A bank wants a self-driving service robot for its branches. It meets customers at the door, leads them to the right place and serves them where they stand: it takes card payments, prints tickets and handles no cash. Staff are few at busy hours, and fixed terminals are passed by. People should be able to address the robot as they would a person, so it has a face that sees and hears them.

Standing and seated customers use the same console, so its height adjusts. Customers lean on it, spill drinks on it and put fingers into gaps. Branch staff change the paper without tools. One person must be able to push a dead robot aside, and an emergency stop must be in reach. Service controls stay locked. It works indoors, on hard floors and short carpet.

It must take ISO/IEC 7810 ID-1 cards and ticket rolls 80 mm wide and 70 mm in diameter.

The maker builds special machines in small series. Hardened mould tooling is out of reach at this volume, and its deburring trough takes nothing longer than 300 mm.

| Target or limit | Value |
|---|---|
| Volume | 20 a year |
| Width × length | at most 660 × 750 mm |
| Mass | at most 80 kg |
| Console height adjustment | 180 mm, within 15 s |
| Customer controls, console lowered | 650 to 1200 mm above the floor |
| Customer leaning on the screen | 200 N downward |
| Travelling speed | at least 0.5 m/s |
| Floor | ramps of 1:12, edges of 8 mm |
| Running time on one charge | 8 h, at a mean draw of up to 170 W |
| Contact with an obstacle ahead | stops before any fixed part of the robot reaches it |

**Design reasoning**

**1. What the branch asks of the machine**

I plan with an estimated 87.5 kg, 858 N, with its centre 61 mm ahead of the drive axle. Three cases size the robot:
- Starting up a 1:12 ramp at 0.5 m/s² takes 87.5 × (0.5 + 0.82) = 115 N, plus 26 N of rolling drag (3 %): 141 N.
- Lifting the 18 kg console with a customer leaning on it takes 177 + 200 = 377 N.
- The 200 N lean must neither tip the robot nor make the console nod.

The battery has to last 8 h at 170 W when it has aged to 80 % of its capacity, with a tenth kept back: 170 × 8 / 25.9 / 0.8 / 0.9 = 73 Ah. One of 53 Ah would last 8.1 h, but only new and drained to the end. The battery's tunnel takes no bigger case, so this one holds 7 × 15 cells of 5 Ah and 70 g: 75 Ah, and 7.4 kg of the battery's 12. Five layers of 21 cells, each 70 mm long, take 350 of the case's 400 mm; a layer's five staggered rows take about 113 × 100 of its 126 × 112 mm. The battery's maker has to confirm this layout.

**2. Keeping the tyres down without a soft stance**

Two driven wheels near the middle turn the robot on the spot. With castors in front and behind, five contacts must share an uneven floor. If all were rigid, at the foot of a 1:12 ramp the front castors would stand 244 / 12 = 20.3 mm up and the drive wheels would hang 20.3 × 215 / 459 = 9.5 mm in the air. Sprung castors would cure that, but the console would sink under every elbow.

So the body stands on three rigid castors, and both drives sit in a sprung trough of 6.35 mm steel. The trough is hinged 140 mm ahead of the axle and drops 5°, which is 12 mm at the tyres. Two springs press with 112 N each, 200 mm from the hinge: 320 N at the tyres. The weight of the arm with its drives and wheels brings that to about 470 N. At a friction of 0.6 this grips with 280 N, twice what the ramp needs.

**3. Wheel drives**

Each wheel needs 141 × 0.1 / 2 = 7.1 N·m. The bought 24 V gear motor gives 12 N·m rated, 25 N·m peak and 60 rpm, which on a 200 mm wheel is 0.63 m/s. Two 6004 bearings in a turned aluminium housing carry the wheel. Its mid-plane lies only 5 mm from the middle of the outer bearing, so the axle hardly bends and the gearbox sees little but torque.

Spring-applied brakes hold when power fails. A pull knob behind the locked hatch opens both through one cable, so a dead robot rolls.

**4. Raising the whole console**

Lifting only the screen would leave card slot and ticket slot low, so the whole console rises. A belt or a ball screw would run back under 377 N and need a brake. A Tr20 × 4 screw has a lead angle of 4°, so it locks itself at any friction above 0.07.

At about 31 % efficiency the load needs 0.77 N·m of the motor's 1.5. At 210 rpm the screw lifts 14 mm/s.

Two size 15 rails on aluminium box uprights guide the carriage. Leaning on the deck's front rim gives 200 × 0.39 = 78 N·m about the screw. Over the 140 mm between the blocks that is 560 N per pair, against 11 kN for each block.

A stall on the lower buffers pushes the screw upward, at the drive's peak with 1000 N. A 4.76 mm steel plate holds its bearings down: 500 N × 11.72 mm = 5860 N·mm over Z = 26 × 4.76² / 6 = 98 mm³ is 60 MPa, against a yield of 235.

**5. A console that people lean on and spill over**

The deck slopes 27°. Lowered, the ticket slot is 754 mm high and the top of the screen about 1050 mm. A 6.35 mm aluminium frame under the deck carries the monitor, so a lean on it goes into the carriage and not into the plastic. A foam gasket, squeezed from 3 to about 2 mm, seals deck to monitor.

The fascia is the front of a drawer with 175 mm of travel, which holds printer and roll. A solenoid releases it, with the console raised, for a paper change without tools.

The head is fixed. Two 3.5 inch displays draw the eyes and do the looking, so a motorised neck would add two axes for nothing the bank asks. A camera and a microphone see and hear; whether one microphone makes out speech in a busy branch has to be tested.

**6. Meeting people**

A laser scanner, 16 ultrasonic heads and two range sensors aimed at the floor slow the robot before contact. Behind them is a bumper with 25 mm of stroke, whose switches open after 3 mm. Its rods run in bushes 209 mm apart, so a hit on a corner doesn't jam it.

A single emergency stop at the back would be out of reach from the front, so a second one sits on the deck, between ticket scanner and contactless reader. An elbow that presses it only stops the robot, and a twist frees it. Either button, or the drawer switch, opens two contactors in series; the brakes drop with them. The console's lower edge laps the column over the whole lift, and a pile strip fills the sliding gap to within 1 mm.

**7. Making twenty a year**

- Large smooth shells: ABS sheet, 4 mm, vacuum formed over simple tools, routed and painted. They need draft, so the column splits at its widest line.
- Shells with seats, sleeves and bosses: printed ABS or PETG, with heat-set inserts. Printing everything would mean filling and sanding the big side covers too.
- Chassis and drive arm: laser-cut 6.35 mm S235, folded, powder coated; the chassis is tabbed and welded. Plate, cheeks, cross member and arm are too long for the deburring trough, so their edges are broken on the mill.
- Carriage, frame, trays: 5052 sheet, laser cut, folded where needed. Carriage, frame, stay and electronics tray are over 300 mm long too, so they also go to the mill.
- Mast bars, axles, housings: milled or turned.
- Bought: motors, castors, rails, screw, battery, computer, drivers, readers and displays.

**8. Cables**

Power, stop circuit, USB and video climb to the console in two hanging loops that roll as it rises. Two more follow the drawer. Wheel leads hang in bights under the chassis and follow the arm. Cable bushes are 30 mm across, so moulded plugs pass.

**9. Order of assembly and service**

1. Weld and coat the chassis; fit castors, arm and bench-built drives.
2. Build the mast on the bench and bolt it down. The right rail lies against two pins; the left one stays slack for now.
3. Fit scanner, computer, electronics tray and service panel. Fit the carriage, run it, and tighten the left rail through holes in it; then fit the bumper.
4. Fit the front shell and the fixed sleeve at the column's back.
5. Bolt on the console frame with its drawer; add screen, rear band and side pods.
6. Close the console with the deck and its head.
7. Hang the rear shell, slide the battery in sideways and hang the side covers.

For service, each side cover comes off with one screw. Four more screws free the rear shell, which uncovers fuses, boards and contactors with the console left in place.

**10. Check against the brief**

| Target | Verdict |
|---|---|
| Width × length | met: 600 × 681 mm |
| Mass, 80 kg | missed: about 87.5 kg by estimate |
| Adjustment | met: 180 mm in 13 s |
| Control heights | met: 754 mm at the ticket slot to about 1120 mm at the rear touch ring |
| 200 N lean | met for tipping: even on the deck's front rim it gives 23 N·m; the rear castor stays down to 858 × 0.183 − 470 × 0.244 = 42, and the robot tips at 157; strength to be tested |
| Speed | met: 0.63 m/s |
| Short carpet | to be tested: the drag there, so far put at 26 N, must be measured against the drives' rated 2 × 12 / 0.1 = 240 N |
| Ramp 1:12 | missed at the crest, where the arm rises 5 of 9.5 mm; met on the slope and at its foot: 7.1 of 12 N·m, 12 mm of drop for 9.5 needed; at that drop the springs have eased and about 295 N is left on the tyres, which still grip with 177 N for the 141 needed |
| Edge of 8 mm | to be tested; a 10 mm edge is estimated to take 310 N, within 500 N of peak drive and about 370 N of grip, since the pull itself presses the tyres down |
| 8 h at 170 W | met by calculation: 25.9 V × 75 Ah × 0.8 × 0.9 / 170 W = 8.2 h, with the battery aged to 80 % and a tenth kept back, if its maker confirms the 75 Ah |
| Contact ahead | missed at full speed for low objects; not shown for table tops |
| Cards and paper | sizes met: 55 mm slot for the 54 mm card, cradle 82 mm wide and 74 mm across for the roll; payment not shown: the dip reader reads only magnetic stripes, so the bank must name an approved chip reader and PIN pad |
| Spills, finger gaps | to be tested |
| Paper without tools, locked service controls | met: the solenoid frees the drawer for 175 mm; breaker, brake release and charging socket lie behind the keyed hatch |
| Emergency stop in reach | met: with the console lowered, 914 mm up at the back and 921 mm up on the deck's front; raised, 1094 and 1101 mm |
| Pushing a dead robot aside | to be tested: 26 N of rolling drag, plus two gearboxes that turn with the wheels |

Weak spots, all still open:
- **Low obstacles.** The scanner looks 395 mm above the floor. Something low that no sensor sees is met at up to 0.63 m/s. Braking unloads the trailing tyres to about 360 N, which grip with 215 N; at 215 N / 87.5 kg = 2.5 m/s² the stop takes about 80 mm plus reaction time, and only 22 mm of stroke is left. At the 0.15 m/s used near anything sensed, it stops about 8 mm after the switches open, so 11 mm after contact. Against a wall that is close: the scanner's housing stands only about 14 mm behind the bumper's front, which the bumper's move forward (below) has to widen. Beside the two range sensors, which also notice a step down, depth cameras must watch the floor ahead over the robot's full width, so that it is down to 0.15 m/s before it touches; whether they see a shoe in time has to be tested. They must also see table tops, which pass over the bumper and meet the fascia.
- **A forward shove.** Level and 1.2 m up, about 35 N starts to lift the rear castor against the springs, and about 130 N tips the robot. The front castors must move forward, and the bumper with them: the length limit leaves 69 mm, of which 60 can be used, and at 80 kg that gives 785 × 0.243 / 1.2 = 159 N. The ramp sums have to be redone for it, and shoves from every side tested.
- **Ramp crests.** The arm rises only 5 mm before its buffers, so the body rocks over the wheels. A 1:12 crest needs 9.5 mm: the buffers and the room above arm and drives must be redrawn for it.
- **Mass.** The heavy steel sits low, where it steadies the robot; thinning it is the first way back toward 80 kg. Chassis and arm must be worked out anew in 4.76 mm sheet: a quarter of their roughly 21 kg frees about 5 of the 7.5 kg. The thinner sheet bends 2.4 times as far, so the console's nod under the 200 N lean has to be measured. Would the bank accept the remaining weight?

The model below has none of this yet. Castors, arm travel, depth cameras and the thinner steel hold up its release, and so does the word of the battery's maker; the remaining weight and the card reader wait for the bank's answer.

design.py (build123d, millimetres) builds the pieces and their assembly, and ends with product, the parts list, where each made piece names the folder of its shop programs. Its other words: bodies: what moves as one, the first standing still; joins: how the copies of a body hold; joints: a tree, each at 0 in the pose drawn; stops: copies that meet at the end of a range; couples: gears, screws, belts and cables; followers: pushed along until they touch; rolls: how it runs on the floor; springs: their two ends; cables: drawn only; order: each copy with the way it comes from, and how far; show: about six seconds of the product at work; along: threaded on before the wire is fixed; carries: the load of its use; yearly: how many are made in a year; spec: the ratings, loads, sizes and flows of such a product; drives: what moves each axis; unit: two parts of one bought reducer or screw. Part 1 of 5:

FILE: design.py
"""Mobile banking robot: two driven wheels, a console on a 180 mm lift, a fixed head. It faces +y."""

import math
from functools import cache
from itertools import accumulate

from build123d import *


# ---------------------------------------------------------------- skin
WALL = 4  # formed shells
PRINTED = 3  # printed shells
BOND = 0.1  # the least glue line; the methacrylate fills up to 2
LAP, STRAP_T, TONGUES_Z = 16, 5, (540, 650, 760)  # straps, cleats and tongues behind the seams
GAP = 0.8  # seams that open
BLUNT = 1.2  # off the feather edges of printed shells
SKIRT = 35
SEAM_Y = 23  # middle of the column, where its two shells meet
SEAM_LEAN = 8  # each shell's oval is centred this far past the seam, for draft
COLUMN_HALF, COLUMN_DEEP = 232, 239
COLUMN_BACK, COLUMN_FRONT = SEAM_Y - COLUMN_DEEP, SEAM_Y + COLUMN_DEEP
SLIDING_GAP = 4
SIDE_X = 250  # the side covers sit on this plane
DISC_R, DISC_Z = 235, 126
DISC_BEVEL_X, DISC_BEVEL_R, DISC_CROWN_X, DISC_EDGE = 273, 222, 300, 7
NOSE_FOOT, NOSE_TOP, NOSE_FLAT, NOSE_RISE_R = 156, 252, 150, 145
REAR_TOP, CROWN_TOP, CROWN_HALF, CROWN_SLOPE, CROWN_LAP = 1000, 1050, 185, 0.33, 22
REAR_SPLIT, REAR_SWING, REAR_STRAP_HALF, REAR_LAP = 848, 19, 130, 10  # the rear shell ends just inside the lowered collar; its foot swings out, and it comes away
LID_Z, LID_SLOPE, LID_EDGE, LID_FLANGE = 979, 0.72, 12, 22  # slanted top of the front shell
# Rows that steer the body: height, half width, reach along y.
REAR_ROWS = ((0, 356, -293), (65, 377, -316), (130, 382, -323), (195, 372, -316), (255, 352, -295), (305, 315, -269), (340, 279, -249), (372, 235, -234), (430, COLUMN_HALF, -217))
FRONT_ROWS = ((130, 349, 331), (195, 339, 328), (255, 327, 301), (305, 295, 269), (340, 266, 264), (372, 237, 261), (430, COLUMN_HALF, COLUMN_FRONT))
# Plan of the facet that tucks in the rear skirt, at its upper edge: x, y.
FACET_PLAN, FACET_Z, FACET_SLOPE = ((0, -316), (70, -310), (135, -292), (185, -269), (215, -256), (260, -255)), 84, 0.36
SLIT_X, SLIT_Z, SLIT_W, SLIT_H, GUIDE_T = 185, 169, 6.2, 72, 6
HATCH_HALF, HATCH_FOOT, HATCH_TOP, RECESS_TOP, RECESS_BEVEL, HATCH_CORNER = 70, 508, 635, 666, 11, 10
RECESS_ARCH, HATCH_EDGE = 6, 4
HATCH_BACK, WELL_FLOOR, WELL_LEDGE, WELL_RIM, WELL_T = -197, -166, 616, 9, 5
HINGE_R, HINGE_PIN, HINGE_PIN_L = 22, 3, 20
HINGE_Y, HINGE_Z = COLUMN_BACK + HINGE_R, HATCH_FOOT + HINGE_R + 0.5
CATCH_Z, MAGNET_D, MAGNET_H = 625, 8, 3
WELL_UNITS_X, WELL_UNITS_Z, BREAKER_D, SOCKET_D = 36, 584, 12, 24
SERVICE_HALF, SERVICE_H, WELL_WINDOW, WELL_SCREW_X = 93, 44, (108, 40), 62  # the panel that carries these stays on the mast
RELEASE_D, RELEASE_L, RELEASE_RISE, RELEASE_TRAVEL = 10, 26, 24, 16  # the knob that opens the brakes; pulled, it keeps the hatch from shutting
LOCK_Z, LOCK_D, LOCK_PLUG = 485, 16, 11
LOCK_L, LOCK_CAM, LOCK_CAM_T = 20, 30, 2
WELL_CAM_PLAY, HATCH_CAM_PLAY = 0.4, 2.8  # behind the cam; the well backs it when the locked hatch is pulled
WELL_DROP = LOCK_Z + LOCK_CAM + 1 - (HATCH_FOOT - WELL_RIM)  # the well is let down over the cam as it is bonded in
RANGER_X, RANGER_W, RANGER_FOOT, RANGER_TOPS, RANGER_DIP = 101, 36, 544, (592, 603), 60
RANGER, RANGER_DEEP, RANGER_ROOM = (30, 14, 13), 89, 18  # they see the floor 330 ahead of the front castors, 710 away
SCANNER_Y, SCANNER_Z, SCANNER_WINDOW = 290, 335, (92, 112)
SCAN_SLIT_Z, SCAN_SLIT_H = 395, 20
# Rows of the scanner housing: height, half width, reach along y.
SCANNER_ROWS, SCANNER_BACK = ((256, 44, 313), (262, 58, 336), (276, 65, 348), (300, 66, 347), (345, 66, 343), (395, 63, 336), (428, 60, 331), (443, 58, 327), (452, 42, 300), (457, 22, 268)), 195
# Rows of the bumper: height, half width, reach along y.
BUMPER_ROWS = ((-10, 292, 343), (35, 295, 350), (80, 298, 357), (120, 298, 361), (140, 297, 360), (150, 291, 354), (155, 282, 344), (156, 270, 332))
BUMPER_MID, BUMPER_FULL, BUMPER_SLOPE = 90, 2.25, 0.025
BUMPER_END, BUMPER_CORNER, BUMPER_FLANGE, NOTCH_Y = 110, 32, 26, 82

# The deck's own frame: x across, y down the slope, z square to the deck.
DECK_Z, DECK_TILT, DECK_RIM = 1054, 27, -19
DECK = Location((0, 0, DECK_Z), (-DECK_TILT, 0, 0))
DECK_SLOPE = math.tan(math.radians(DECK_TILT))
RIM_Z = DECK_Z + DECK_RIM / math.cos(math.radians(DECK_TILT))
# Rows of the deck: height, half width, back, front.
DECK_ROWS = ((-30, 250, -259, 375), (-20, 244, -253, 369), (-10, 235, -245, 361), (-2, 220, -233, 349), (0, 206, -222, 340))
RIM_SWELL = 0.15  # the formed sheet stays thicker at the deck's rim
DECK_SCREW_V, HOOK_V, HOOK_W, HOOK_TOE = -241, 317, 12, 8
SIDE_HOOK = (182, 25)  # two more hooks hold the deck down on the gasket
SCREEN_V, SCREEN_WINDOW, SCREEN_BEVEL = 110, (316, 232), 2.5
GASKET_W, GASKET_T, GASKET_GAP = 5, 3, 2  # closed-cell foam round the window, squeezed by a third
PANEL_INSET, PANEL_T = 3, 1.5
TICKET_EYE, TICKET_EYE_SIZE, TICKET_RIM = (-68, 288), (48, 50), 2
FRONT_STOP, FRONT_STOP_WAY = (-20, 292), 21  # the second stop button seats on the deck, through a hole in the reader panel
# Rows of the collar: height, half width, back, front.
COLLAR_ROWS = ((560, 238, -225, 261), (620, 240, -225, 284), (680, 242, -225, 306), (745, 246, -225, 329), (790, 252, -226, 322), (835, 252, -228, 323), (880, 246, -231, 319), (930, 243, -232, 318), (990, 243, -232, 318))
COLLAR_SEAM = 128
# The collar's lower edge seen from the side: y, z, and the radii of its two bends.
HEM, HEM_RADII = ((345, 582), (148, 611), (42, 756), (-260, 855)), (85, 110)
PILE_FROM, PILE_TO, PILE_GAP = 3, 8, 1  # the strip that closes the sliding gap over that edge
BAND_Z, BAND_SLOPE, BAND_SEAM = 838, 0.187, 147
# Sections of the band: height at y = 0, slope, half width, back, front.
BAND_ROWS = ((BAND_Z - 3, BAND_SLOPE, 251, -226, 318), (855, BAND_SLOPE, 274, -262, 335), (935, 0.32, 268, -265, 336), (1013, 0.454, 253, -256, 335), (RIM_Z + 3, DECK_SLOPE, 241, -229, 322))
POD_FOOT_Y, POD_TOP_Y, POD_CORNER = 226, 203, 24
TIE_AT, TIE_PIN, TIE_PLAY, TIE_LEAD = (135, -203, 922), (5, 20), 0.4, 1  # an upright pin ties each lower corner of the rear band to its pod
TIE_T, TIE_R, TIE_CORNER, TIE_GAP, TIE_ROOT = 12, 8, 6, 1, 28  # its two lugs
POD_DROP = TIE_PIN[1] / 2 + 1  # a pod goes in so much lower, and is lifted into its place
SIDE_PAD, REAR_PAD_Z = (107, 896), 1090
PAD_D, PAD_RISE, RING_D, RING_W, RING_T, TOUCH_D = 76, 2, 64, 4, 3, 68
RING_LEDGE, RING_SPOKES, SPOKE_W = 0.6, 6, 3  # the LEDs shine into the ring between the spokes
SIDE_SONARS, REAR_SONARS, FRONT_SONARS = ((168, 836), (148, 840), (-54, 881), (-75, 885)), ((75, 917), (96, 917)), ((87, 857), (87, 835))
SONAR_D, SONAR_L, SONAR_RISE = 16, 12, 1  # those in the fascia look straight ahead, out of low bosses
STOP_Z, STOP_SEAT, STOP_RECESS, STOP_D = 914, -252, 42, 16
LUG_Z, LUG_D, LUG_Y = 883, 30, -240
REAR_GRILLE, FRONT_GRILLE = (1009, 80, 21, 10, 23), (668, 58, 14, 7, 18)  # foot of the top slot, width, rise, depth, pitch
SPEAKER_D, SPEAKER_H = (105, 77), 16  # rear and front
READER_Z, READER_MOUTH, READER_BEZEL, READER_NOSE, READER_NOSE_H = 831, (80, 46), 324, 345, 34
LAMP_Z, LAMP_W, LAMP_DEEP = (863, 776), 76, 12
JACK_Z, JACK_D = 797, 8
TICKET_Z, TICKET_SLOT, PRINTER_Y = 754, (110, 4), 302
TICKET_SCOOP = ((749, 247, -225, 320), (795, 253, -226, 325))  # the hollow over the ticket slot
FASCIA_FIELD, FIELD_RADII, FIELD_DEEP = ((124, 920), (120, 796), (77, 754)), (0, 60, 30), 0.8  # the sunk shield round reader and ticket slot
CHEEK_SCOOP = (243, 812, 4, 9)  # the hollow ahead of each pod: y, foot, depth, angle of its ramp
READER_Y, READER_EARS, PRINTER_EARS = 302, 102, 128  # their seats behind the fascia

# The head, in the deck's frame. Rows: distance from the visor's seam, half width, bottom, top.
HEAD_SEAM = -122
VISOR_ROWS = ((-18, 168, -76, 120), (2, 166, -73, 118), (22, 156, -66, 110), (42, 138, -58, 97), (59, 114, -50, 80), (77, 82, -40, 56), (91, 52, -30, 31), (100, 26, -22, 6), (102, 10, -17, -6))
HEAD_ROWS = ((-20, 167, -76, 119), (2, 166, -73, 118), (30, 159, -62, 110), (58, 143, -46, 98), (87, 113, -24, 82), (109, 70, -2, 60), (119, 32, 14, 40), (121, 12, 22, 32))
NECK_ROWS, CREST_R = ((-8, 154, -215, -10), (130, 200, -306, 90)), 14  # under a blended crest the head is undercut down to the deck
VISOR_WALL, HEAD_LIP, HEAD_STEP = 3, 6, (15, 0.04, 0.8)  # the seam under the crest: height, slope, depth
GAZE = 45  # from the deck: eyes and camera look 18 degrees above level
EYE_AT, EYE_D, CAMERA_AT, CAMERA_RECESS, LENS_D, LENS_DROP = (88, -75, 62), 52, (0, -37, 40), (36, 50), 16, 7
DISPLAY, EYE_DEEP, EYE_TOE, CAMERA_DEEP = (77, 64, 4), 20, 20, 14  # the displays toe out, to lie close behind the visor
MIC_AT, MIC_D = (-138, 36), 4
MIC_V, MIC = -96, (9.7, 4.5)
ANTENNA_V, ANTENNA_W, ANTENNA_LEAN, ANTENNA_BOSS, ANTENNA_HOLE, WHIP_L = -239, 64, 52, 15, 6.5, 58
HEAD_SCREWS, CARRIER_SCREWS = ((-110, -142), (110, -142), (0, -195)), ((-66, -104), (66, -104), (-34, -52), (34, -52))
HEAD_CABLE_HOLE = ((0, -155), 30)

# ---------------------------------------------------------------- chassis
THIN, MEDIUM, THICK, HEAVY = 1.9, 3.04, 4.76, 6.35  # stock sheet
BEND_R = {THIN: 2, MEDIUM: 4, THICK: 6, HEAVY: 8}
PLATE_TOP = 158
PLATE_UNDER, PLATE_WINDOW = PLATE_TOP - HEAVY, (310, 84, 15, 0, 120)
AXLE_Y, WHEEL_NOTCH, FLANGE_NOTCH = -40, 102, (179, 56)  # the weight lies 60 ahead of the drive axle
PLATE_PLAN = ((100, 296), (208, 198), (246, 150), (246, AXLE_Y + WHEEL_NOTCH), (205, AXLE_Y + WHEEL_NOTCH), (205, AXLE_Y - WHEEL_NOTCH), (250, AXLE_Y - WHEEL_NOTCH), (250, -180), (225, -214), (125, -278))
CHEEK_X, CHEEK_FOOT, CHEEK_BACK, CHEEK_NOSE, CHEEK_TABS, TAB = 173, 58, -225, 228, (-190, 200), 24
CHEEK_INNER, CHEEK_ARCH, ARCH_TOP = CHEEK_X - HEAVY, 74, 139
CROSS_BACK, CROSS_FRONT, CROSS_TOP = 178, 275, 120
CASTOR_H, CASTOR_D, CASTOR_TRAIL, CASTOR_HOLES = 70, 50, 23, 48
FRONT_CASTOR, REAR_CASTOR_Y = (132, 227), -232
CASTOR_BRACKET = (112, 68)
# The body stands on three rigid castors, and the drive wheels trail on a sprung arm. Its pivot is high, so that their pull presses them down.
PIVOT_Y, PIVOT_Z, PIVOT_D, PIVOT_L, PIVOT_THREAD, PIVOT_HOLE, LUG_W = 100, 72, 10, 10, 13, 8.1, 50
ARM_X, ARM_FLOOR, ARM_BACK, ARM_FRONT, ARM_TOP, ARM_EYE, ARM_WINDOW = 181, 37, -124, -10, 143, 16, (200, 56, 15, 0, -62)
LIP_Y, LIP_HALF, LIP_TOP, LIP_EAR, ARM_BUFFER, ARM_STOP = -142, 150, 72, 24, (120, -137), (-108, 84)
ARM_BUMP, ARM_DROOP = 2, 5  # 5 up and 12 down at the wheels, which so keep the floor at the foot of a 1:10 ramp
SPRING_AT, SPRING_D, SPRING_WIRE, SEAT_T, SEAT_PEG = (125, -100), 30, 3, 2, 10
SPRING_FOOT = ARM_FLOOR + HEAVY + SEAT_T
SPRING_L, SPRING_FREE = PLATE_UNDER - SEAT_T - SPRING_FOOT, 129  # 470 N on the tyres at rest, and 610 N as they push the castors up a 10 edge
BUSH_D, BUSH_L, BUSH_FLANGE = 12, 7, 18
ROD_X, ROD_Z, ROD_SEAT, ROD_LUG_Y, ROD_WAY, BEAM_HALF, BEAM_H, BUMPER_TRAVEL = 125, 102, 28, 66, 11, 150, 24, 25
BEAM_Y = CROSS_FRONT + 1 + BUMPER_TRAVEL  # it lands on the flanges of the front bushes
ROD_D = 9.5  # floats in its bushes, so that the two rods don't bind
ROD_GROOVE, CLIP_GROOVE = BEAM_Y - CROSS_BACK, (8, 1.1)
CAM_D, CAM_FOOT_D, CAM_DWELL, CAM_ANGLE, CAM_BORE = 30, 20, 20, 30, 9.7
CAM_L = CAM_DWELL + (CAM_D - CAM_FOOT_D) / 2 / math.tan(math.radians(CAM_ANGLE))
BUMPER_SPRING_D, BUMPER_SPRING_WIRE, BUMPER_SPRING_L, BUMPER_SPRING_FREE = 14, 1.2, CROSS_BACK - CAM_L - ROD_LUG_Y - 2, 108
# The switches open after 3 of the stroke. Near anything that the scanner or the sonars see the robot creeps at 0.15 m/s, and stops 8 later.
SWITCH_Y, SWITCH_D, SWITCH_TRAVEL, SWITCH_LIFT, SWITCH_TAIL, ROLLER_D = 148.5, 14, 6, 4, 30, 9
SILL_H = 16
REAR_SILL, NOSE_SILL, COVER_SILL = (100, -262), (78, 281), (230, 155)  # where they bear, and their screws and studs
STUD_D, STUD_L, STUD_HEAD, STUD_PLAY, COVER_SHIFT, COVER_LIFT = 5, 10, 9, 0.4, 10, 12  # a side cover slides back in its keyholes, and lifts off
COVER_SCREW, COVER_EAR = (238, 96), 6  # its one screw is reached through the gap behind the bumper
SHIELD_BACK, SHIELD_TOP, SHIELD_BEVEL, SHIELD_WAY, SHIELD_SUNK, SHIELD_LAP = 72, 145, (274, 28), 8, 1.5, 8  # the shield close behind that gap
REAR_TAB, TAB_H = (-212, 130), 20  # the screws of the rear shell's foot, reached with the side covers off
FAN_AT, FAN_SIDE, FAN_T, FAN_HOLES = (98, -186), 60, 25, 50
GROMMETS, CHEEK_GROMMET, GROMMET_D = ((-84, -122), (84, -122), (-110, 2), (80, 2)), (96, 124), 30  # a moulded plug passes

# ---------------------------------------------------------------- wheel drive, measured outward from the arm
AXLE_Z, TRACK, WHEEL_D, WHEEL_W, RIM_D = 100, 490, 200, 40, 172
HOUSING_PILOT, HOUSING_FLANGE, HOUSING_FLANGE_T, HOUSING_D, HOUSING_BACK, HOUSING_L = 70, 102, 8, 66, -5, 65
HOUSING_PCD, GEARBOX_PCD, GEARBOX_PILOT, GEARBOX_SHAFT, GEARBOX_KEY, GEARBOX_KEY_L = 88, 52, 36, 14, 5, 25
AXLE_BEARING, BEARING_SEAT = (20, 42, 12), 33
AXLE_D = AXLE_BEARING[0] + 0.01  # k6
AXLE_COLLAR, AXLE_BORE_L, AXLE_L, HUB_END, END_PLAY, END_THREAD = 25, 29, 94, 95, 0.3, 20
AXLE_RING_D, AXLE_RING_L, AXLE_RING_BORE = 33, 31, AXLE_COLLAR + 0.06
WHEEL_KEY, WHEEL_KEY_L, WHEEL_KEY_AT, KEYWAY_DEEP, HUB_WASHER = 6, 20, 80, 3.5, 32
BRAKE_X, YOKE_R, BRAKE_LEVER, BOWDEN_R = 46, 34.5, 80, 50  # one cable draws the two release levers together
BOWDEN_KNEE = 350  # its sheath turns toward the chassis bush below the harness's rolling loops
BRAKE_SWING = math.degrees(RELEASE_TRAVEL / 2 / BRAKE_LEVER)
SPACER_D, SPACER_BORE, SPACER_L = 26, 20.2, HOUSING_L - BEARING_SEAT - 2 * AXLE_BEARING[2]

# ---------------------------------------------------------------- mast and lift
STROKE, LEAD = 180, 4
MAST_X, MAST_Y, MAST_TOP, UPRIGHT = 120, -73, 860, (30, 50, 5)
MAST_FRONT, MAST_BACK = MAST_Y + UPRIGHT[1] / 2, MAST_Y - UPRIGHT[1] / 2
MAST_INNER, MAST_OUTER = MAST_X - UPRIGHT[0] / 2, MAST_X + UPRIGHT[0] / 2
GUSSET_L, GUSSET_TOP, GUSSET_FOOT, GUSSET_BOLTS_Z, GUSSET_SCREW_X, GUSSET_PITCH = 190, 320, 42, (205, 295), 162, 78
RAIL_L, RAIL_PITCH, RAIL_HOLES, RAIL_H, RAIL_SINK, BLOCK_H, BLOCK_HOLES, BLOCKS_Z = 400, 60, 7, 15, 5.3, 28, 26, (505, 645)
RAIL_Z, BLOCK_THREAD, BLOCK_WASHER, KEY_WAY = MAST_TOP - RAIL_L / 2, 5, (9, 0.8), 9
BAR_T, BAR_SCREWS, BAR_THREAD, HEAD_WAY = 20, 24, 18, {6: 13, 8: 16}
BAR_DOWEL, BAR_DOWEL_DEEP = (5, 12), 8
RAIL_DOWEL, RAIL_DOWEL_RISE, RAIL_DOWELS_Z, RAIL_W = (3, 8), 3, (570, 810), 15  # the right rail lies against two pins; the left one is set by running the carriage, and tightened through it
BUFFER_X, BUFFER_D, BUFFER_H = 39, 16, 20
UPPER_BAR_Z = MAST_TOP - BAR_T
BRACKET_Z = UPPER_BAR_Z - BUFFER_H - STROKE - HEAVY
LOWER_BAR_Z = BRACKET_Z - BUFFER_H - BAR_T
LIFT_BEARING, BAR_THROAT, RETAINER_SCREWS, TOP_BEARING_Z = (12, 28, 8), 26, 40, 846  # the top bearing floats in its seat
RETAINER_BORE, RETAINER_RELIEF = 24, 10.5
BAR_POSTS, LIMIT_X, LIMIT_BACK = (148, 28), 58, 2.5
POST_L, LIFT_PILOT, LIFT_PCD, LIFT_SHAFT = 40, 22, 35, 8
MOTOR_FACE = LOWER_BAR_Z - POST_L - THICK
BRACKET_HALF, BRACKET_BACK, BRACKET_TOP, BRACKET_BOLTS = 66, -101, 718, (90, 36, 688)
LEAD_D, LEAD_SHOULDER, NUT_D, NUT_FLANGE, NUT_FLANGE_T, NUT_PCD = 20, 15, 30, 52, 10, 42
CARRIAGE_Y, CARRIAGE_HALF, CARRIAGE_FOOT, CARRIAGE_TAB, TAB_NECK = MAST_FRONT + BLOCK_H, 168, 478, 204, 26
TAB_FROM, TAB_TO, TAB_BOLTS = 44, 188, (191, (62, 168))
STAY_BLOCK, BLOCK_T = (202, 53), 12  # screw of a column block, from the column's middle
STAY_TOP, STAY_TAIL = MAST_TOP + MEDIUM, -192
LOOP_X, CLIPS_Z, CLIP_D, CLIP_REACH = 60, (494, 745), 13, 16  # the harness rises in clips on the carriage
HANGER_Z, HANGER_D, HANGER_L = 500, 7.1, 22  # and hangs from clips on the tray's standoffs

# ---------------------------------------------------------------- electrics
EAR = 2  # the lugs of bought units
BATTERY, BATTERY_Y, BATTERY_BOLTS, BATTERY_LUG = (400, 126, 112), 110, (426, 36), 5  # it slides out to either side
SHELF_TOP, SHELF_W, SHELF_SCREWS, PC, PC_HOLES = 280, 230, (210, 156), (190, 190, 56), (206, 70)
TRAY_FOOT, TRAY_TOP, TRAY_SCREWS_Z = 168, 560, (314, 545)
TRAY_Y = MAST_BACK - MEDIUM
DRIVERS_AT, DRIVER, DRIVER_HOLES = ((-84, 248), (0, 248), (84, 248)), (76, 94, 24), 106
BOARD, BOARD_HOLES, BOARD_T, BOARD_LIFT = (120, 100), (110, 90), 2, 10
POWER_BOARD_AT, CONTROL_BOARD_AT = (-66, 382), (66, 382)
CONTACTORS_AT, CONTACTOR, CONTACTOR_HOLES = ((-98, 476), (-50, 476)), (44, 50, 42), 64
CONVERTER_AT, CONVERTER, CONVERTER_HOLES = (38, 478), (98, 62, 26), 112
TRAY_GROMMETS = ((-56, 319), (28, 319), (64, 319), (-LOOP_X, 533), (LOOP_X, 533))
POWER_PLUGS = {"battery": (-36, 38), "contactor": (-6, 38), "converter": (42, -12), "control": (42, -32), "left": (-38, -38), "lift": (-14, -38), "right": (10, -38), "precharge": (-51, 32), "sense": (-52, -25)}
CONTROL_PLUGS = {"key": (-44, 42), "coil": (-30, 42), "stop": (-14, 42), "low": (4, 42), "high": (20, 42), "right range": (38, 42), "supply": (-52, 24), "drive bus": (-50, -8), "left range": (-50, -22),
                 "left fan": (-42, -42), "left light": (-30, -42), "computer": (-14, -42), "bus": (4, -42), "right fan": (20, -42), "right light": (36, -42), "bumper": (50, -12), "interlock": (50, 22)}
SCANNER_FOOT, SCANNER_LEG, SCANNER_BRACKET_W, SCANNER_SCREWS = 208, 246, 60, 40

# The console's frame, in the deck's frame.
FRAME_TOP = -40
FRAME_UNDER = FRAME_TOP - HEAVY
FRAME_PLAN = ((70, 335), (134, 302), (196, 222), (212, 170), (212, 0), (206, -60), (172, -136), (88, -212))
LEDGE_T, LEDGE_W, LEDGE_RELIEF, SHIM_T = 12, 20, 0.3, 0.2
POD_LEDGES, REAR_LEDGE = ((160, -122), (194, -48), (184, 212)), (72, -194)
SCREEN, SCREEN_FEET, SCREEN_EARS = (342, 266, 23), 5, (240, 286)
NFC_AT, NFC, NFC_HOLES = (54, 286), (62, 46, 30), 76
TICKET_SCANNER, TICKET_SCANNER_HOLES = (44, 46, 34), 58
MODEM_AT, MODEM, MODEM_HOLES = (-72, -84), (86, 56, 22), 100
HUBS_AT, HUB, HUB_HOLES = ((72, -84), (72, -64)), (110, 56, 22), 124  # one on the frame, for the head; one under it
AMPLIFIER_AT, AMPLIFIER, AMPLIFIER_HOLES = (72, -148), (50, 30, 14), 64
CONSOLE_BOARD_AT, CONSOLE_BOARD_LIFT = (-72, -92), 14
CONSOLE_PLUGS = {"supply": (-50, 0), "printer": (-42, -42), "screen": (-26, -42), "latch": (-8, -42), "upper lamp": (8, -42), "lower lamp": (22, -42), "front": (39, -42),
                 "modem": (-42, 42), "upper hub": (-28, 42), "lower hub": (-14, 42), "left": (5, 42), "rear": (22, 42), "pad": (39, 42), "right": (50, 22), "usb": (-8, 0)}
FRAME_GROMMETS = (HEAD_CABLE_HOLE[0], (-12, 262))

# The fascia is the front of a drawer, which holds the printer and its roll; its latch lets go only with the console raised
SLIDE_X, SLIDE_Y, SLIDE_Z, SLIDE, RUNNER_H, DRAWER_TRAVEL = 125, 265, 848, (250, 27, 10), 19.8, 175
SLIDE_HOLES, RUNNER_HOLES = (37, 133, 229), (35, 125, 215)
HANGING_X, HANGING_V, HANGING_FROM, HANGING_TO = 143, (75, 165, 255), 60, 270  # the slides' brackets under the frame
DRAWER_X, DRAWER_BACK, DRAWER_TOP, DRAWER_UNDER, DRAWER_LEG, DRAWER_HEEL = SLIDE_X - SLIDE[2], 122, 857, 832, 240, (150, 808)
DRAWER_SCREWS, RIB_T = ((273, 846), (272, 760), (259, 696)), 12
DRAWER_GROMMET, DRAWER_CLIP_V = (76, 832.5), 226
LATCH, LATCH_HOLES, LATCH_BOLT, LATCH_CATCH, LATCH_TRAVEL = (28, 30, 18), 42, 10, 8, 10
DOOR_SWITCH, DOOR_SWITCH_Z, DOOR_PLUNGER, DOOR_GAP, DOOR_TRAVEL = (24, 20, 30), 818, (6, 24), 4, (-2, 4)  # it has the latch's holes
ROLL_D, ROLL_W, ROLL_Y, ROLL_FLOOR, PAPER_Z, PAPER_Y = 70, 80, 175, 763, 814, 280.5
CHUTE, CHUTE_R, CHUTE_TIP, CHUTE_MOUTH = 2, 20, 789.5, (216, 12, 14)
CRADLE_SCREWS = (48, 832)


# ================================================================ helpers
UP = (Align.CENTER, Align.CENTER, Align.MIN)
DOWN = (Align.CENTER, Align.CENTER, Align.MAX)
CLEAR = {3: 3.4, 4: 4.5, 5: 5.5, 6: 6.6, 8: 9}
CLINCH = {3: (4.2, 6.3, 1.5), 4: (5.4, 7.9, 2), 5: (6.4, 8.7, 2), 6: (8.7, 11, 4)}  # shank, body, height
INSERT_L = {3: 6, 4: 8}
DRILL_POINT = 0.6  # its length over its radius
FAR = 1500


def slab(x=(-FAR, FAR), y=(-FAR, FAR), z=(-FAR, FAR)):
    """A block between the given limits."""
    x, y, z = sorted(x), sorted(y), sorted(z)
    return Solid.make_box(x[1] - x[0], y[1] - y[0], z[1] - z[0], Plane((x[0], y[0], z[0])))


def under(z, slope):
    """All that lies under the plane which is z high at y = 0 and falls by slope toward the front."""
    return slab(z=(-FAR, 0)).moved(Location((0, 0, z), (-math.degrees(math.atan(slope)), 0, 0)))


def rod(place, d, start, end):
    """A cylinder along the z of a place."""
    return Solid.make_cylinder(d / 2, end - start, Plane(place).offset(start))


def facing(point, way, across=None):
    """A place whose z points along way."""
    way = Vector(way)
    return Location(Plane(point, x_dir=across or (Vector(0, 0, 1).cross(way) if abs(way.normalized().Z) < 0.99 else (1, 0, 0)), z_dir=way))


def both_sides(points):
    return [(side * x, *rest) for side in (-1, 1) for x, *rest in points]


def grid(dx, dy, x=0, y=0):
    return [(x + i * dx / 2, y + j * dy / 2) for i in ((-1, 1) if dx else (0,)) for j in ((-1, 1) if dy else (0,))]


def circle_of(pcd, count=4, start=45):
    return [(pcd / 2 * math.cos(a), pcd / 2 * math.sin(a)) for a in (math.radians(start + 360 * k / count) for k in range(count))]


def outline(points, radii=0):
    """A face through points, with its corners rounded: one radius, or one for each corner."""
    face = Face(Wire.make_polygon([(*p, 0) for p in points]))
    for point, radius in zip(points, radii if isinstance(radii, (list, tuple)) else [radii] * len(points)):
        if radius:
            face = face.fillet_2d(radius, [face.vertices().sort_by_distance((*point, 0))[0]])
    return face if face.normal_at().Z > 0 else -face


def across_x(face, x=(-FAR, FAR)):
    """A side view, drawn in y and z, swept along x."""
    return Solid.extrude(Plane.YZ.offset(x[0]) * face, (x[1] - x[0], 0, 0))


def along_y(face, y=(-FAR, FAR)):
    """A front view, drawn in x and z, swept along y."""
    return Solid.extrude(Plane.XZ.offset(-y[0]) * face, (0, y[1] - y[0], 0))


def window(w, h, r, x=0, y=0):
    return outline([(x - w / 2, y - h / 2), (x + w / 2, y - h / 2), (x + w / 2, y + h / 2), (x - w / 2, y + h / 2)], r)


def folded(points, t, radius):
    """The section of a bent sheet: points follow one face, and the metal lies to the left of them."""
    points = [Vector(*p) for p in points]
    lefts = [Vector(0, 0, 1).cross((b - a).normalized()) for a, b in zip(points, points[1:])]
    sides = list(zip([lefts[0], *lefts], [*lefts, lefts[-1]]))
    inner = [p + (a + b) * (t / (1 + a.dot(b))) for p, (a, b) in zip(points, sides)]
    turns = [round(a.cross(b).Z) for a, b in sides]
    radii = [abs(k) * (radius + t * (k > 0)) for k in turns] + [abs(k) * (radius + t * (k < 0)) for k in turns[::-1]]
    return outline([(p.X, p.Y) for p in points + inner[::-1]], radii)


def steered(rows, t):
    """The row at t, from 0 to len(rows) - 1, on the smooth curve that the rows steer."""
    rows = [[2 * a - b for a, b in zip(*rows[:2])], *rows, [2 * a - b for a, b in zip(rows[-1], rows[-2])]]
    k = min(max(int(t), 0), len(rows) - 4)
    f = t - k
    weights = ((1 - f) ** 3, 3 * f**3 - 6 * f**2 + 4, -3 * f**3 + 3 * f**2 + 3 * f + 1, f**3)
    return [sum(w * r[c] for w, r in zip(weights, rows[k:])) / 6 for c in range(len(rows[0]))]


def on_oval(row, angle, full=2):
    z, slope, half, back, front = row
    c, s = math.cos(angle), math.sin(angle)
    size = (abs(c) ** full + abs(s) ** full) ** (-1 / full)
    y = (back + front) / 2 + (front - back) / 2 * s * size
    return Vector(half * c * size, y, z - slope * y)


def loop(points):
    return Wire([Edge.make_spline(points, periodic=True, parameters=list(range(len(points) + 1)))])


def oval(row, seam=90):
    """A section (height at y = 0, slope, half width, back, front) that is an ellipse seen from above."""
    return loop([on_oval(row, math.radians(seam + 15 * k)) for k in range(24)])


@cache
def skin(rows, wall=0, seam=90, step=15, full=2):
    """A smooth solid through ovals that the rows steer, or the room inside a wall of even thickness."""
    ts = [(len(rows) - 1) * k / 400 for k in range(401)]
    fine = [steered(rows, t) for t in ts]
    run = [0, *accumulate(math.hypot(b[0] - a[0], max(abs(v - u) for u, v in zip(a[2:], b[2:]))) for a, b in zip(fine, fine[1:]))]
    count, sections = round(run[-1] / step), []
    for k in range(count + 1):
        s = run[-1] * k / count
        i = min(sum(r <= s for r in run), 400)
        t = ts[i - 1] + (ts[i] - ts[i - 1]) * (s - run[i - 1]) / (run[i] - run[i - 1])
        row, after = steered(rows, t), steered(rows, t + 0.001)
        points = []
        for angle in (math.radians(seam + 15 * j) for j in range(24)):
            p = on_oval(row, angle, full)
            outward = (on_oval(row, angle + 0.0001, full) - p).cross(on_oval(after, angle, full) - p).normalized()
            points.append(p - outward * wall)
        if k in (0, count):  # the ends stay flat
            z = sum(p.Z + row[1] * p.Y for p in points) / len(points)
            points = [Vector(p.X, p.Y, z - row[1] * p.Y) for p in points]
        sections.append(loop(points))
    return Solid.make_loft(sections)


def level(rows):
    """Rows of (height, half width, back, front) as level sections."""
    return tuple((z, 0, *rest) for z, *rest in rows)


def on_skin(solid, start, way):
    """Where a ray from outside meets a solid, as a place whose z is the outward normal."""
    point, normal = min(solid.find_intersection_points(Axis(start, way)), key=lambda hit: (hit[0] - Vector(start)).dot(Vector(way)))
    return facing(point, normal if normal.dot(Vector(way)) < 0 else -normal)


def swept_section(solid, plane, reach=2 * BLUNT):
    """The section of a solid in a plane, swept square to it both ways."""
    face = max(solid.intersect(plane * window(2 * FAR, 2 * FAR, 0)).faces(), key=lambda face: face.area)
    return Solid.extrude(face.translate(plane.z_dir * -reach), plane.z_dir * 2 * reach)


def blunting(room, seam):
    """What is taken off the inner edges of a shell that ends obliquely at x = seam, on both sides."""
    cut = swept_section(room, Plane.YZ.offset(seam - BLUNT))
    return [cut, cut.mirror(Plane.YZ)]


def mirrored(place):
    """The same place on the other side of the robot."""
    p, n = Plane(place).origin, Plane(place).z_dir
    return facing((-p.X, p.Y, p.Z), (-n.X, n.Y, n.Z))


def insert_hole(place, d, sunk=0):
    """The seat of a heat-set insert, with room for the screw's tip under it."""
    return rod(place, d + 1, -INSERT_L[d] - 2 - sunk, 0.01)


def other_hand(shape):
    with BuildPart() as hand:
        add(shape.mirror(Plane.YZ))
    return hand.part


# ================================================================ body shells
def column_rows(rows, reach, top):
    """Body rows, carried on up the straight column."""
    mid = SEAM_Y - math.copysign(SEAM_LEAN, reach)
    rows = (*rows, *((z, COLUMN_HALF, reach) for z in (500, 600, top)))
    return tuple((z, 0, half, *sorted((y, 2 * mid - y))) for z, half, y in rows)


def facet(wall):
    """All that lies behind the facet at the foot of the rear skirt."""
    plan = Edge.make_spline([(-x, y, FACET_Z) for x, y in FACET_PLAN[:0:-1]] + [(x, y, FACET_Z) for x, y in FACET_PLAN])
    inward = wall * math.hypot(1, FACET_SLOPE)
    edge = Edge.make_spline([plan @ (k / 30) + Vector(0, 0, 1).cross(plan % (k / 30)) * inward for k in range(31)])
    back = Face(Wire([edge, *Wire.make_polygon([edge @ 1, edge @ 1 + (0, -200, 0), edge @ 0 + (0, -200, 0), edge @ 0], close=False).edges()]))
    down = Vector(0, FACET_SLOPE, -1)
    return Solid.extrude(back.translate(down * -30), down * 130)


@cache
def rear_body(wall=0):
    return skin(column_rows(REAR_ROWS, COLUMN_BACK, REAR_TOP + 70), wall, 90)


@cache
def front_body(wall=0):
    """The front of the body, under its slanted lid."""
    with BuildPart() as body:
        add(skin(column_rows(FRONT_ROWS, COLUMN_FRONT, REAR_TOP + 200), wall, -90))
        add(under(LID_Z - wall * math.hypot(1, LID_SLOPE), LID_SLOPE), mode=Mode.INTERSECT)
        fillet(body.faces().filter_by(GeomType.PLANE).sort_by(Axis.Z)[-1].edges(), LID_EDGE - wall)
    return body.part.solid()


@cache
def column(grown=0):
    """The straight column, as the console sees it."""
    return Solid.extrude(Face(oval((400, 0, COLUMN_HALF + grown, COLUMN_BACK - grown, COLUMN_FRONT + grown))), (0, 0, 900))


def hatch_window():
    """Its top edge is arched, where the recess's roof runs out of the column."""
    half, side = HATCH_HALF + 0.5, RECESS_TOP - RECESS_ARCH
    with BuildSketch() as opening:
        with BuildLine():
            Polyline((-half, side), (-half, HATCH_FOOT), (half, HATCH_FOOT), (half, side))
            ThreePointArc((half, side), (0, RECESS_TOP), (-half, side))
        make_face()
        fillet(opening.vertices(), HATCH_CORNER)
    return opening.face()


HATCH_WINDOW = hatch_window()
SLITS = [window(SLIT_W, SLIT_H, SLIT_W / 2 - 0.25, x, z) for x, z in both_sides([(SLIT_X, SLIT_Z)])]
LOCK_HOLE = Face(Wire.make_circle(LOCK_D / 2 + 0.2, Plane((0, LOCK_Z, 0))))
SCANNER_OPENING = window(*SCANNER_WINDOW, 10, 0, SCANNER_Z + 38)


def column_front(x):
    return SEAM_Y - SEAM_LEAN + (COLUMN_DEEP + SEAM_LEAN) * math.sqrt(1 - (x / COLUMN_HALF) ** 2)


# The recess of a range sensor is a wedge, whose floor runs with the beam.
RANGER_SIDES = (RANGER_X - RANGER_W / 2, RANGER_X + RANGER_W / 2)
RANGER_LIP = Location((RANGER_X, column_front(RANGER_SIDES[0]), RANGER_FOOT), (-90 - RANGER_DIP, 0, 0))
RANGER_SEAT = RANGER_LIP * Pos(0, -RANGER_ROOM / 2, -RANGER_DEEP)
RANGER_FEET = [RANGER_FOOT + (column_front(RANGER_SIDES[0]) - column_front(x)) * math.tan(math.radians(RANGER_DIP)) for x in RANGER_SIDES]
RANGER_WINDOWS = [outline([(side * x, z) for x, z in (*zip(RANGER_SIDES, RANGER_FEET), *zip(RANGER_SIDES[::-1], RANGER_TOPS[::-1]))], 3.5) for side in (-1, 1)]


def nose_line(lift):
    """Seen from the front, all that lies under the line between nose and front shell."""
    corner, rise, z = NOSE_FLAT + NOSE_RISE_R * math.tan(math.radians(22.5)), 90, NOSE_TOP + lift
    return outline([(-corner - rise, 0), (corner + rise, 0), (corner + rise, z + rise), (corner, z), (-corner, z), (-corner - rise, z + rise)], [0, 0, 0, NOSE_RISE_R - lift, NOSE_RISE_R - lift, 0])


def lid_opening():
    """Seen from the front, the opening in the lid, which leaves a flange all round."""
    top, drop = LID_Z - LID_SLOPE * SEAM_Y + 40, LID_SLOPE * (COLUMN_DEEP - LID_FLANGE)
    half, foot = COLUMN_HALF - LID_FLANGE, top - 40 - drop
    return outline([(-half, top), (-half, foot + 88), (-0.54 * half, foot), (0.54 * half, foot), (half, foot + 88), (half, top)], [0, 110, 200, 200, 110, 0])


def make_rear_shell():
    """The cover of the electrics. Two screws behind the hatch and one behind each side cover hold it."""
    with BuildPart() as shell:
        add(rear_body())
        add(slab((-SIDE_X, SIDE_X), (-FAR, SEAM_Y - GAP / 2), (SKIRT, REAR_SPLIT)), mode=Mode.INTERSECT)
        add(facet(0), mode=Mode.SUBTRACT)
        add(rear_body(WALL).cut(facet(WALL)), mode=Mode.SUBTRACT)
        add([along_y(face) for face in (HATCH_WINDOW, LOCK_HOLE, *SLITS)], mode=Mode.SUBTRACT)
    return shell.part


def make_rear_sleeve():
    """The column's back inside the collar, from the rear shell's tool; it stays on the mast"""
    with BuildPart() as sleeve:
        add(rear_body())
        add(slab(y=(-FAR, SEAM_Y - GAP / 2), z=(REAR_SPLIT + GAP, REAR_TOP)), mode=Mode.INTERSECT)
        add(rear_body(WALL), mode=Mode.SUBTRACT)
    return sleeve.part


def make_rear_strap():
    """Bonded inside the sleeve and screwed to the stay's tail; the rear shell's top edge lies against it."""
    with BuildPart() as strap:
        add(rear_body(WALL + BOND))
        add(slab((-REAR_STRAP_HALF, REAR_STRAP_HALF), (-FAR, 0), (REAR_SPLIT - REAR_LAP, STAY_TOP + BLOCK_T)), mode=Mode.INTERSECT)
        add(rear_body(WALL + BOND + STRAP_T), mode=Mode.SUBTRACT)
        back = COLUMN_BACK + WALL + STRAP_T
        extrude(outline([(-24, back), (24, back), (10, STAY_TAIL + 10), (-10, STAY_TAIL + 10)], [0, 0, 6, 6]).moved(Pos(0, 0, STAY_TOP)), BLOCK_T)
        with Locations((0, STAY_TAIL, STAY_TOP)):
            Hole(CLEAR[4] / 2)
    return strap.part


def make_rear_tab():
    """Bonded inside the rear shell while it is screwed to a cheek; turned over, it serves the other side."""
    x, (y, z) = CHEEK_X, REAR_TAB
    edge = [(x + 2, y + 10), (x, y + 6), (x, y - 24), (x - 34, y - 66), (x - 34, y - 77), (x + COVER_EAR, y - 77), (x + COVER_EAR, y + 10)]
    with BuildPart() as tab:
        extrude(outline(edge), TAB_H / 2, both=True)
        add(swept_section(rear_body(WALL + BOND), Plane.XY.offset(z + TAB_H / 2), 2 * z), mode=Mode.INTERSECT)
        add(rod(facing((x, y, 0), (1, 0, 0)), CLEAR[4], -1, COVER_EAR + 1), mode=Mode.SUBTRACT)
    return tab.part

def make_front_shell():
    with BuildPart() as shell:
        add(front_body())
        add(slab((-SIDE_X, SIDE_X), (SEAM_Y + GAP / 2, FAR), (NOSE_FOOT, FAR)), mode=Mode.INTERSECT)
        add(front_body(WALL), mode=Mode.SUBTRACT)
        add([along_y(face) for face in (nose_line(BOND / 2), lid_opening(), SCANNER_OPENING, *RANGER_WINDOWS)], mode=Mode.SUBTRACT)
    return shell.part


def make_nose():
    with BuildPart() as nose:
        add(front_body())
        add(slab((-SIDE_X, SIDE_X), (SEAM_Y, FAR), (NOSE_FOOT, 400)), mode=Mode.INTERSECT)
        add(front_body(WALL), mode=Mode.SUBTRACT)
        add(along_y(nose_line(-BOND / 2)), mode=Mode.INTERSECT)
    return nose.part


@cache
def disc(wall=0):
    """The right side cover's body: a bevel and a shallow dome about an axis across the robot."""
    rise, lean = DISC_CROWN_X - DISC_BEVEL_X, (DISC_R - DISC_BEVEL_R) / (DISC_BEVEL_X - SIDE_X)
    dome, foot = (DISC_BEVEL_R**2 + rise**2) / (2 * rise), SIDE_X - 12
    rim = DISC_R + lean * (SIDE_X - foot) - wall * math.hypot(1, lean)
    with BuildPart() as body:
        with BuildSketch() as section:
            Polygon((foot, 0), (foot + 80, 0), (foot + 80, rim - 80 * lean), (foot, rim), align=None)
            with Locations((DISC_CROWN_X - dome, 0)):
                Circle(dome - wall, mode=Mode.INTERSECT)
            fillet(section.vertices().sort_by_distance((DISC_BEVEL_X, DISC_BEVEL_R, 0))[0], DISC_EDGE - wall)
        revolve(axis=Axis.X)
    return body.part.solid().moved(Location((0, 0, DISC_Z), (-90, 0, 0)))


BUMPER_NOTCH = outline([(NOTCH_Y, 0), (400, 0), (400, NOSE_FOOT), (NOTCH_Y, NOSE_FOOT)], [0, 0, 0, BUMPER_CORNER + 6])


@cache
def make_right_side_cover():
    with BuildPart() as cover:
        add(disc())
        add(slab(x=(SIDE_X + GAP / 2, FAR), z=(SKIRT, FAR)), mode=Mode.INTERSECT)
        add(disc(WALL), mode=Mode.SUBTRACT)
        add(across_x(BUMPER_NOTCH), mode=Mode.SUBTRACT)
    return cover.part


def make_left_side_cover():
    return other_hand(make_right_side_cover())


def bumper_body(wall=0):
    return skin(tuple((z, BUMPER_SLOPE, half, 2 * BUMPER_MID - y, y) for z, half, y in BUMPER_ROWS), wall, -90, 5, BUMPER_FULL)


def bumper_opening():
    """Seen from above, what is cut out of the bumper's top, which leaves a flange."""
    half, reach = (max(row[c] for row in BUMPER_ROWS) - BUMPER_FLANGE - 10 for c in (1, 2))
    return outline([(-half, 0), (half, 0), (half, reach - 128), (112, reach), (-112, reach), (-half, reach - 128)], [0, 0, 150, 260, 260, 150])


BUMPER_TOP = BUMPER_ROWS[-1][0] - BUMPER_SLOPE * BUMPER_END + 0.5
BUMPER_SIDE = outline([(BUMPER_END, SKIRT), (400, SKIRT), (400, BUMPER_TOP), (BUMPER_END, BUMPER_TOP)], [0, 0, 0, BUMPER_CORNER])


def make_bumper():
    with BuildPart() as bumper:
        add(bumper_body())
        add(across_x(BUMPER_SIDE), mode=Mode.INTERSECT)
        add(bumper_body(WALL), mode=Mode.SUBTRACT)
        extrude(bumper_opening(), 200, mode=Mode.SUBTRACT)
    return bumper.part


def make_bumper_beam():
    """Bonded inside the bumper; the two rods are bonded deep into it."""
    with BuildPart() as beam:
        add(bumper_body(WALL + BOND))
        add(slab((-BEAM_HALF, BEAM_HALF), (BEAM_Y, FAR), (ROD_Z - BEAM_H / 2, ROD_Z + BEAM_H / 2)), mode=Mode.INTERSECT)
        with Locations(*[facing((x, BEAM_Y + ROD_SEAT, ROD_Z), (0, 1, 0)) for x in (-ROD_X, ROD_X)]):
            bore = ROD_D / 2 + BOND
            Cylinder(bore, ROD_SEAT + 1, align=DOWN, mode=Mode.SUBTRACT)
            Cone(bore, 0, bore * DRILL_POINT, align=UP, mode=Mode.SUBTRACT)
    return beam.part


def sill(room, plan, screws=(), sunk=0):
    """A rib that lies on the chassis plate; it is bonded into its shell while both stand in place."""
    with BuildPart() as rib:
        extrude(plan.moved(Pos(0, 0, PLATE_TOP)), SILL_H)
        add(room, mode=Mode.INTERSECT)
        for x, y in screws:
            add(insert_hole(facing((x, y, PLATE_TOP), (0, 0, -1)), 4, sunk), mode=Mode.SUBTRACT)
    return rib.part


def sill_plan(x, y):
    way = math.copysign(1, y)
    edge = [(-160, y + way * 80), (-160, y - way * 12), (-x + 16, y - way * 12), (-x + 46, y + way * 20)]
    return outline(edge + [(-a, b) for a, b in edge[::-1]], [0, 6, 12, 12, 12, 12, 6, 0])


def make_rear_sill():
    return sill(rear_body(WALL + BOND), sill_plan(*REAR_SILL))


def make_nose_sill():
    return sill(front_body(WALL + BOND), sill_plan(*NOSE_SILL), both_sides([NOSE_SILL]))


STUD_SUNK = STUD_L - HEAVY - STUD_PLAY


def make_cover_sill():
    x, y = COVER_SILL
    edge = [(x + 90, y + 20), (x - 10, y + 20), (x - 10, y - 11), (x + 38, y - 11), (x + 46, y - 36)]
    room = disc(WALL + BOND).fuse(slab((x - 20, SIDE_X), (-200, 200), (100, 200)))
    return sill(room, outline(edge + [(a, -b) for a, b in edge[::-1]], [0, 6, 6, 8, 10, 10, 8, 6, 6, 0]), [(x, -y), (x, y)], STUD_SUNK)


def shield_body(wall=0, sunk=SHIELD_SUNK):
    """The room inside the right side cover that the bumper's end passes over."""
    x, bevel = SHIELD_BEVEL
    x, top = x - wall * math.tan(math.radians(22.5)), SHIELD_TOP - wall
    return disc(WALL + BOND).moved(Pos(-wall - sunk, 0)) & along_y(outline([(0, 0), (x + bevel, 0), (x + bevel, top - bevel), (x, top), (0, top)]))


@cache
def make_right_gap_shield():
    """Bonded inside a side cover, it closes the gap behind the bumper, so that a finger finds no room between the edges and no way to the tyre.
    Its ear is screwed to a lug of the chassis."""
    x, y = COVER_SCREW
    ear = [(x, y + 10), (x, SHIELD_BACK), (DISC_CROWN_X, SHIELD_BACK), (DISC_CROWN_X, y - 15), (x + 16, y - 15), (x + COVER_EAR, y - 8), (x + COVER_EAR, y + 10)]
    with BuildPart() as shield:
        add(shield_body() & slab((SIDE_X, FAR), (SHIELD_BACK + 1, BUMPER_END + BUMPER_CORNER), (SKIRT, FAR)))
        add(slab((SIDE_X, FAR), (SHIELD_BACK, NOTCH_Y), (SKIRT, FAR)))
        add([shield_body(PRINTED), across_x(BUMPER_SIDE).moved(Pos(0, SHIELD_LAP))], mode=Mode.SUBTRACT)
        extrude(outline(ear).moved(Pos(0, 0, DISC_Z)), TAB_H / 2, both=True)
        add(shield_body(sunk=0), mode=Mode.INTERSECT)
        screw_at = facing((x + COVER_EAR, y, DISC_Z), (1, 0, 0))
        add([rod(screw_at, CLEAR[4], -COVER_EAR - 1, 1), rod(screw_at, SHIELD_WAY, 1, 60)], mode=Mode.SUBTRACT)
    return shield.part


def make_left_gap_shield():
    return other_hand(make_right_gap_shield())


def make_nose_strap():
    """Bonded across the seam between nose and front shell."""
    with BuildPart() as strap:
        add(front_body(WALL + BOND))
        add(slab((-NOSE_FLAT, NOSE_FLAT), (SEAM_Y, FAR), (NOSE_TOP - LAP, NOSE_TOP + LAP)), mode=Mode.INTERSECT)
        add(front_body(WALL + BOND + STRAP_T), mode=Mode.SUBTRACT)
    return strap.part


@cache
def make_seam_tongue():
    """Bonded inside one shell of the column, it laps behind the other; drawn about the column's middle."""
    x = COLUMN_HALF - WALL
    edge = [(x - 6, LAP + 4), (x - 6, -LAP), (x - 3, -LAP), (x - 1, 6 - LAP), (x - 0.5, 1), (x + 2, 1), (x + 2, LAP + 4)]
    with BuildPart() as tongue:
        extrude(outline(edge), LAP, both=True)
        add(front_body(WALL + BOND).moved(Pos(0, -SEAM_Y, -TONGUES_Z[1])), mode=Mode.INTERSECT)
    return tongue.part


def make_column_block():
    """Bonded inside the column, four times, and screwed to the stay; drawn about the column's middle."""
    x, y = STAY_BLOCK
    with BuildPart() as block:
        extrude(outline([(x - 11, y - 20), (x + 21, y - 20), (x + 21, y + 20), (x - 11, y + 20)], [6, 3, 0, 6]), BLOCK_T)
        add(rear_body(WALL + BOND).moved(Rot(0, 0, 180) * Pos(0, -SEAM_Y, -800)), mode=Mode.INTERSECT)
        with Locations((x, y)):
            Hole(CLEAR[4] / 2)
    return block.part


def make_rear_crown():
    """Carries the column's back up inside the collar, so that nothing opens at full height."""
    width = (-CROWN_HALF, CROWN_HALF)
    with BuildPart() as crown:
        add(rear_body())
        add(slab(width, (-FAR, 0), (REAR_TOP - CROWN_LAP, FAR)), mode=Mode.INTERSECT)
        add(under(CROWN_TOP + CROWN_SLOPE * COLUMN_BACK, CROWN_SLOPE), mode=Mode.INTERSECT)
        add(rear_body(WALL + BOND + PRINTED), mode=Mode.SUBTRACT)
        add(slab(z=(900, REAR_TOP + 2 * BOND)).cut(rear_body(WALL + BOND)), mode=Mode.SUBTRACT)
        add(blunting(rear_body(WALL + BOND + PRINTED), CROWN_HALF), mode=Mode.SUBTRACT)
    return crown.part


def scanner_body(wall=0):
    return skin(tuple((z, 0, half, SCANNER_BACK, y) for z, half, y in SCANNER_ROWS), wall, -90, 7, 2.6)


def make_scanner_housing():
    with BuildPart() as housing:
        add(scanner_body())
        add(scanner_body(PRINTED), mode=Mode.SUBTRACT)
        add(front_body(-BOND), mode=Mode.SUBTRACT)
        add(slab(y=(COLUMN_FRONT + 5, FAR), z=(SCAN_SLIT_Z - SCAN_SLIT_H / 2, SCAN_SLIT_Z + SCAN_SLIT_H / 2)), mode=Mode.SUBTRACT)
    return housing.part


def ranger_room():
    """The recess of the right range sensor."""
    floor = [(RANGER_LIP * Pos(0, y, z)).position for y, z in ((0, 30), (0, -RANGER_DEEP), (-RANGER_ROOM, -RANGER_DEEP))]
    return across_x(outline([*((p.Y, p.Z) for p in floor), (300, floor[2].Z), (300, floor[0].Z)]), RANGER_SIDES)


@cache
def make_right_sensor_pocket():
    """Bonded behind its window."""
    room = ranger_room().bounding_box()
    with BuildPart() as pocket:
        add(slab((room.min.X - WALL, room.max.X + WALL), (room.min.Y - WALL, column_front(room.min.X) - WALL), (RANGER_FOOT - WALL, room.max.Z + WALL)))
        add(front_body(WALL + BOND), mode=Mode.INTERSECT)
        add([ranger_room(), rod(RANGER_SEAT, 10, -20, 1)], mode=Mode.SUBTRACT)  # and the way for its plug
    return pocket.part


def make_left_sensor_pocket():
    return other_hand(make_right_sensor_pocket())


HINGE = facing((0, HINGE_Y, HINGE_Z), (1, 0, 0))
RELEASE_AT, BREAKER_AT, SOCKET_AT = (facing((x, WELL_FLOOR, WELL_UNITS_Z), (0, -1, 0)) for x in (-WELL_UNITS_X, 0, WELL_UNITS_X))
CATCH = facing((0, HATCH_BACK, CATCH_Z), (0, -1, 0))
WELL_SCREWS = [facing((x, WELL_FLOOR, WELL_UNITS_Z), (0, -1, 0)) for x in (-WELL_SCREW_X, WELL_SCREW_X)]


def lock_cam_way(play):
    """The key's cam swings up through the well into the hatch's hub."""
    reach = LOCK_CAM + 1.5
    return slab((-reach, reach), (0, reach), (-LOCK_L - 0.2 - LOCK_CAM_T - play, 0.3 - LOCK_L)).moved(lock_places()[0])


def make_hatch_well():
    """The finger recess, and behind the hatch a well, whose window frames the service panel."""
    with BuildPart() as well:
        add(along_y(window(2 * (HATCH_HALF + WELL_RIM), RECESS_TOP - HATCH_FOOT + 2 * WELL_RIM, HATCH_CORNER + WELL_RIM, 0, (RECESS_TOP + HATCH_FOOT) / 2), (-300, WELL_FLOOR)))
        add(rear_body(WALL + BOND), mode=Mode.INTERSECT)
        roof = RECESS_BEVEL / (HATCH_BACK - COLUMN_BACK - WALL)
        add(along_y(HATCH_WINDOW, (-300, HATCH_BACK)) & under(RECESS_TOP - RECESS_BEVEL - 0.5 + roof * HATCH_BACK, roof), mode=Mode.SUBTRACT)
        add(along_y(HATCH_WINDOW, (-300, WELL_FLOOR - WELL_T)) & slab(z=(0, WELL_LEDGE)), mode=Mode.SUBTRACT)
        add(slab(y=(HATCH_BACK + 6, 0), z=(WELL_LEDGE + PRINTED, FAR)), mode=Mode.SUBTRACT)
        add([rod(HINGE, HINGE_PIN + 0.4, -100, 100), rod(CATCH, MAGNET_D + 0.2, -MAGNET_H, 1)], mode=Mode.SUBTRACT)
        add([lock_cam_way(WELL_CAM_PLAY), along_y(window(*WELL_WINDOW, 6, 0, WELL_UNITS_Z)), *(rod(at, CLEAR[4] + 0.5, -1, WELL_T + 1) for at in WELL_SCREWS)], mode=Mode.SUBTRACT)
    return well.part


def make_hatch():
    ends = (0.3 - HATCH_HALF, HATCH_HALF - 0.3)
    hub = rod(HINGE, 2 * HINGE_R - 0.4, *ends)
    with BuildPart() as hatch:
        add(slab(ends, (-300, HATCH_BACK), (HINGE_Z, HATCH_TOP)))
        add(hub.fillet(HATCH_CORNER, hub.edges().filter_by(GeomType.CIRCLE)) & slab(y=(-300, HINGE_Y + 5)))
        add(rear_body(), mode=Mode.INTERSECT)
        fillet(hatch.edges().group_by(Axis.Z)[-1].sort_by(Axis.Y)[0], HATCH_EDGE)
        add([rod(HINGE, HINGE_PIN + BOND, *span) for span in ((-100, 12 - HATCH_HALF), (HATCH_HALF - 12, 100))], mode=Mode.SUBTRACT)
        add([rod(CATCH, MAGNET_D + 0.2, -1, MAGNET_H), lock_cam_way(HATCH_CAM_PLAY)], mode=Mode.SUBTRACT)
    return hatch.part


# ================================================================ console shells
UNDER_RIM = Plane(DECK).offset(DECK_RIM - GAP / 2 - BLUNT)


def collar_body(wall=0):
    return skin(level(COLLAR_ROWS), wall, 90, 14)


def collar_side_body(wall=0):
    return skin(level(COLLAR_ROWS), wall, 180, 14)
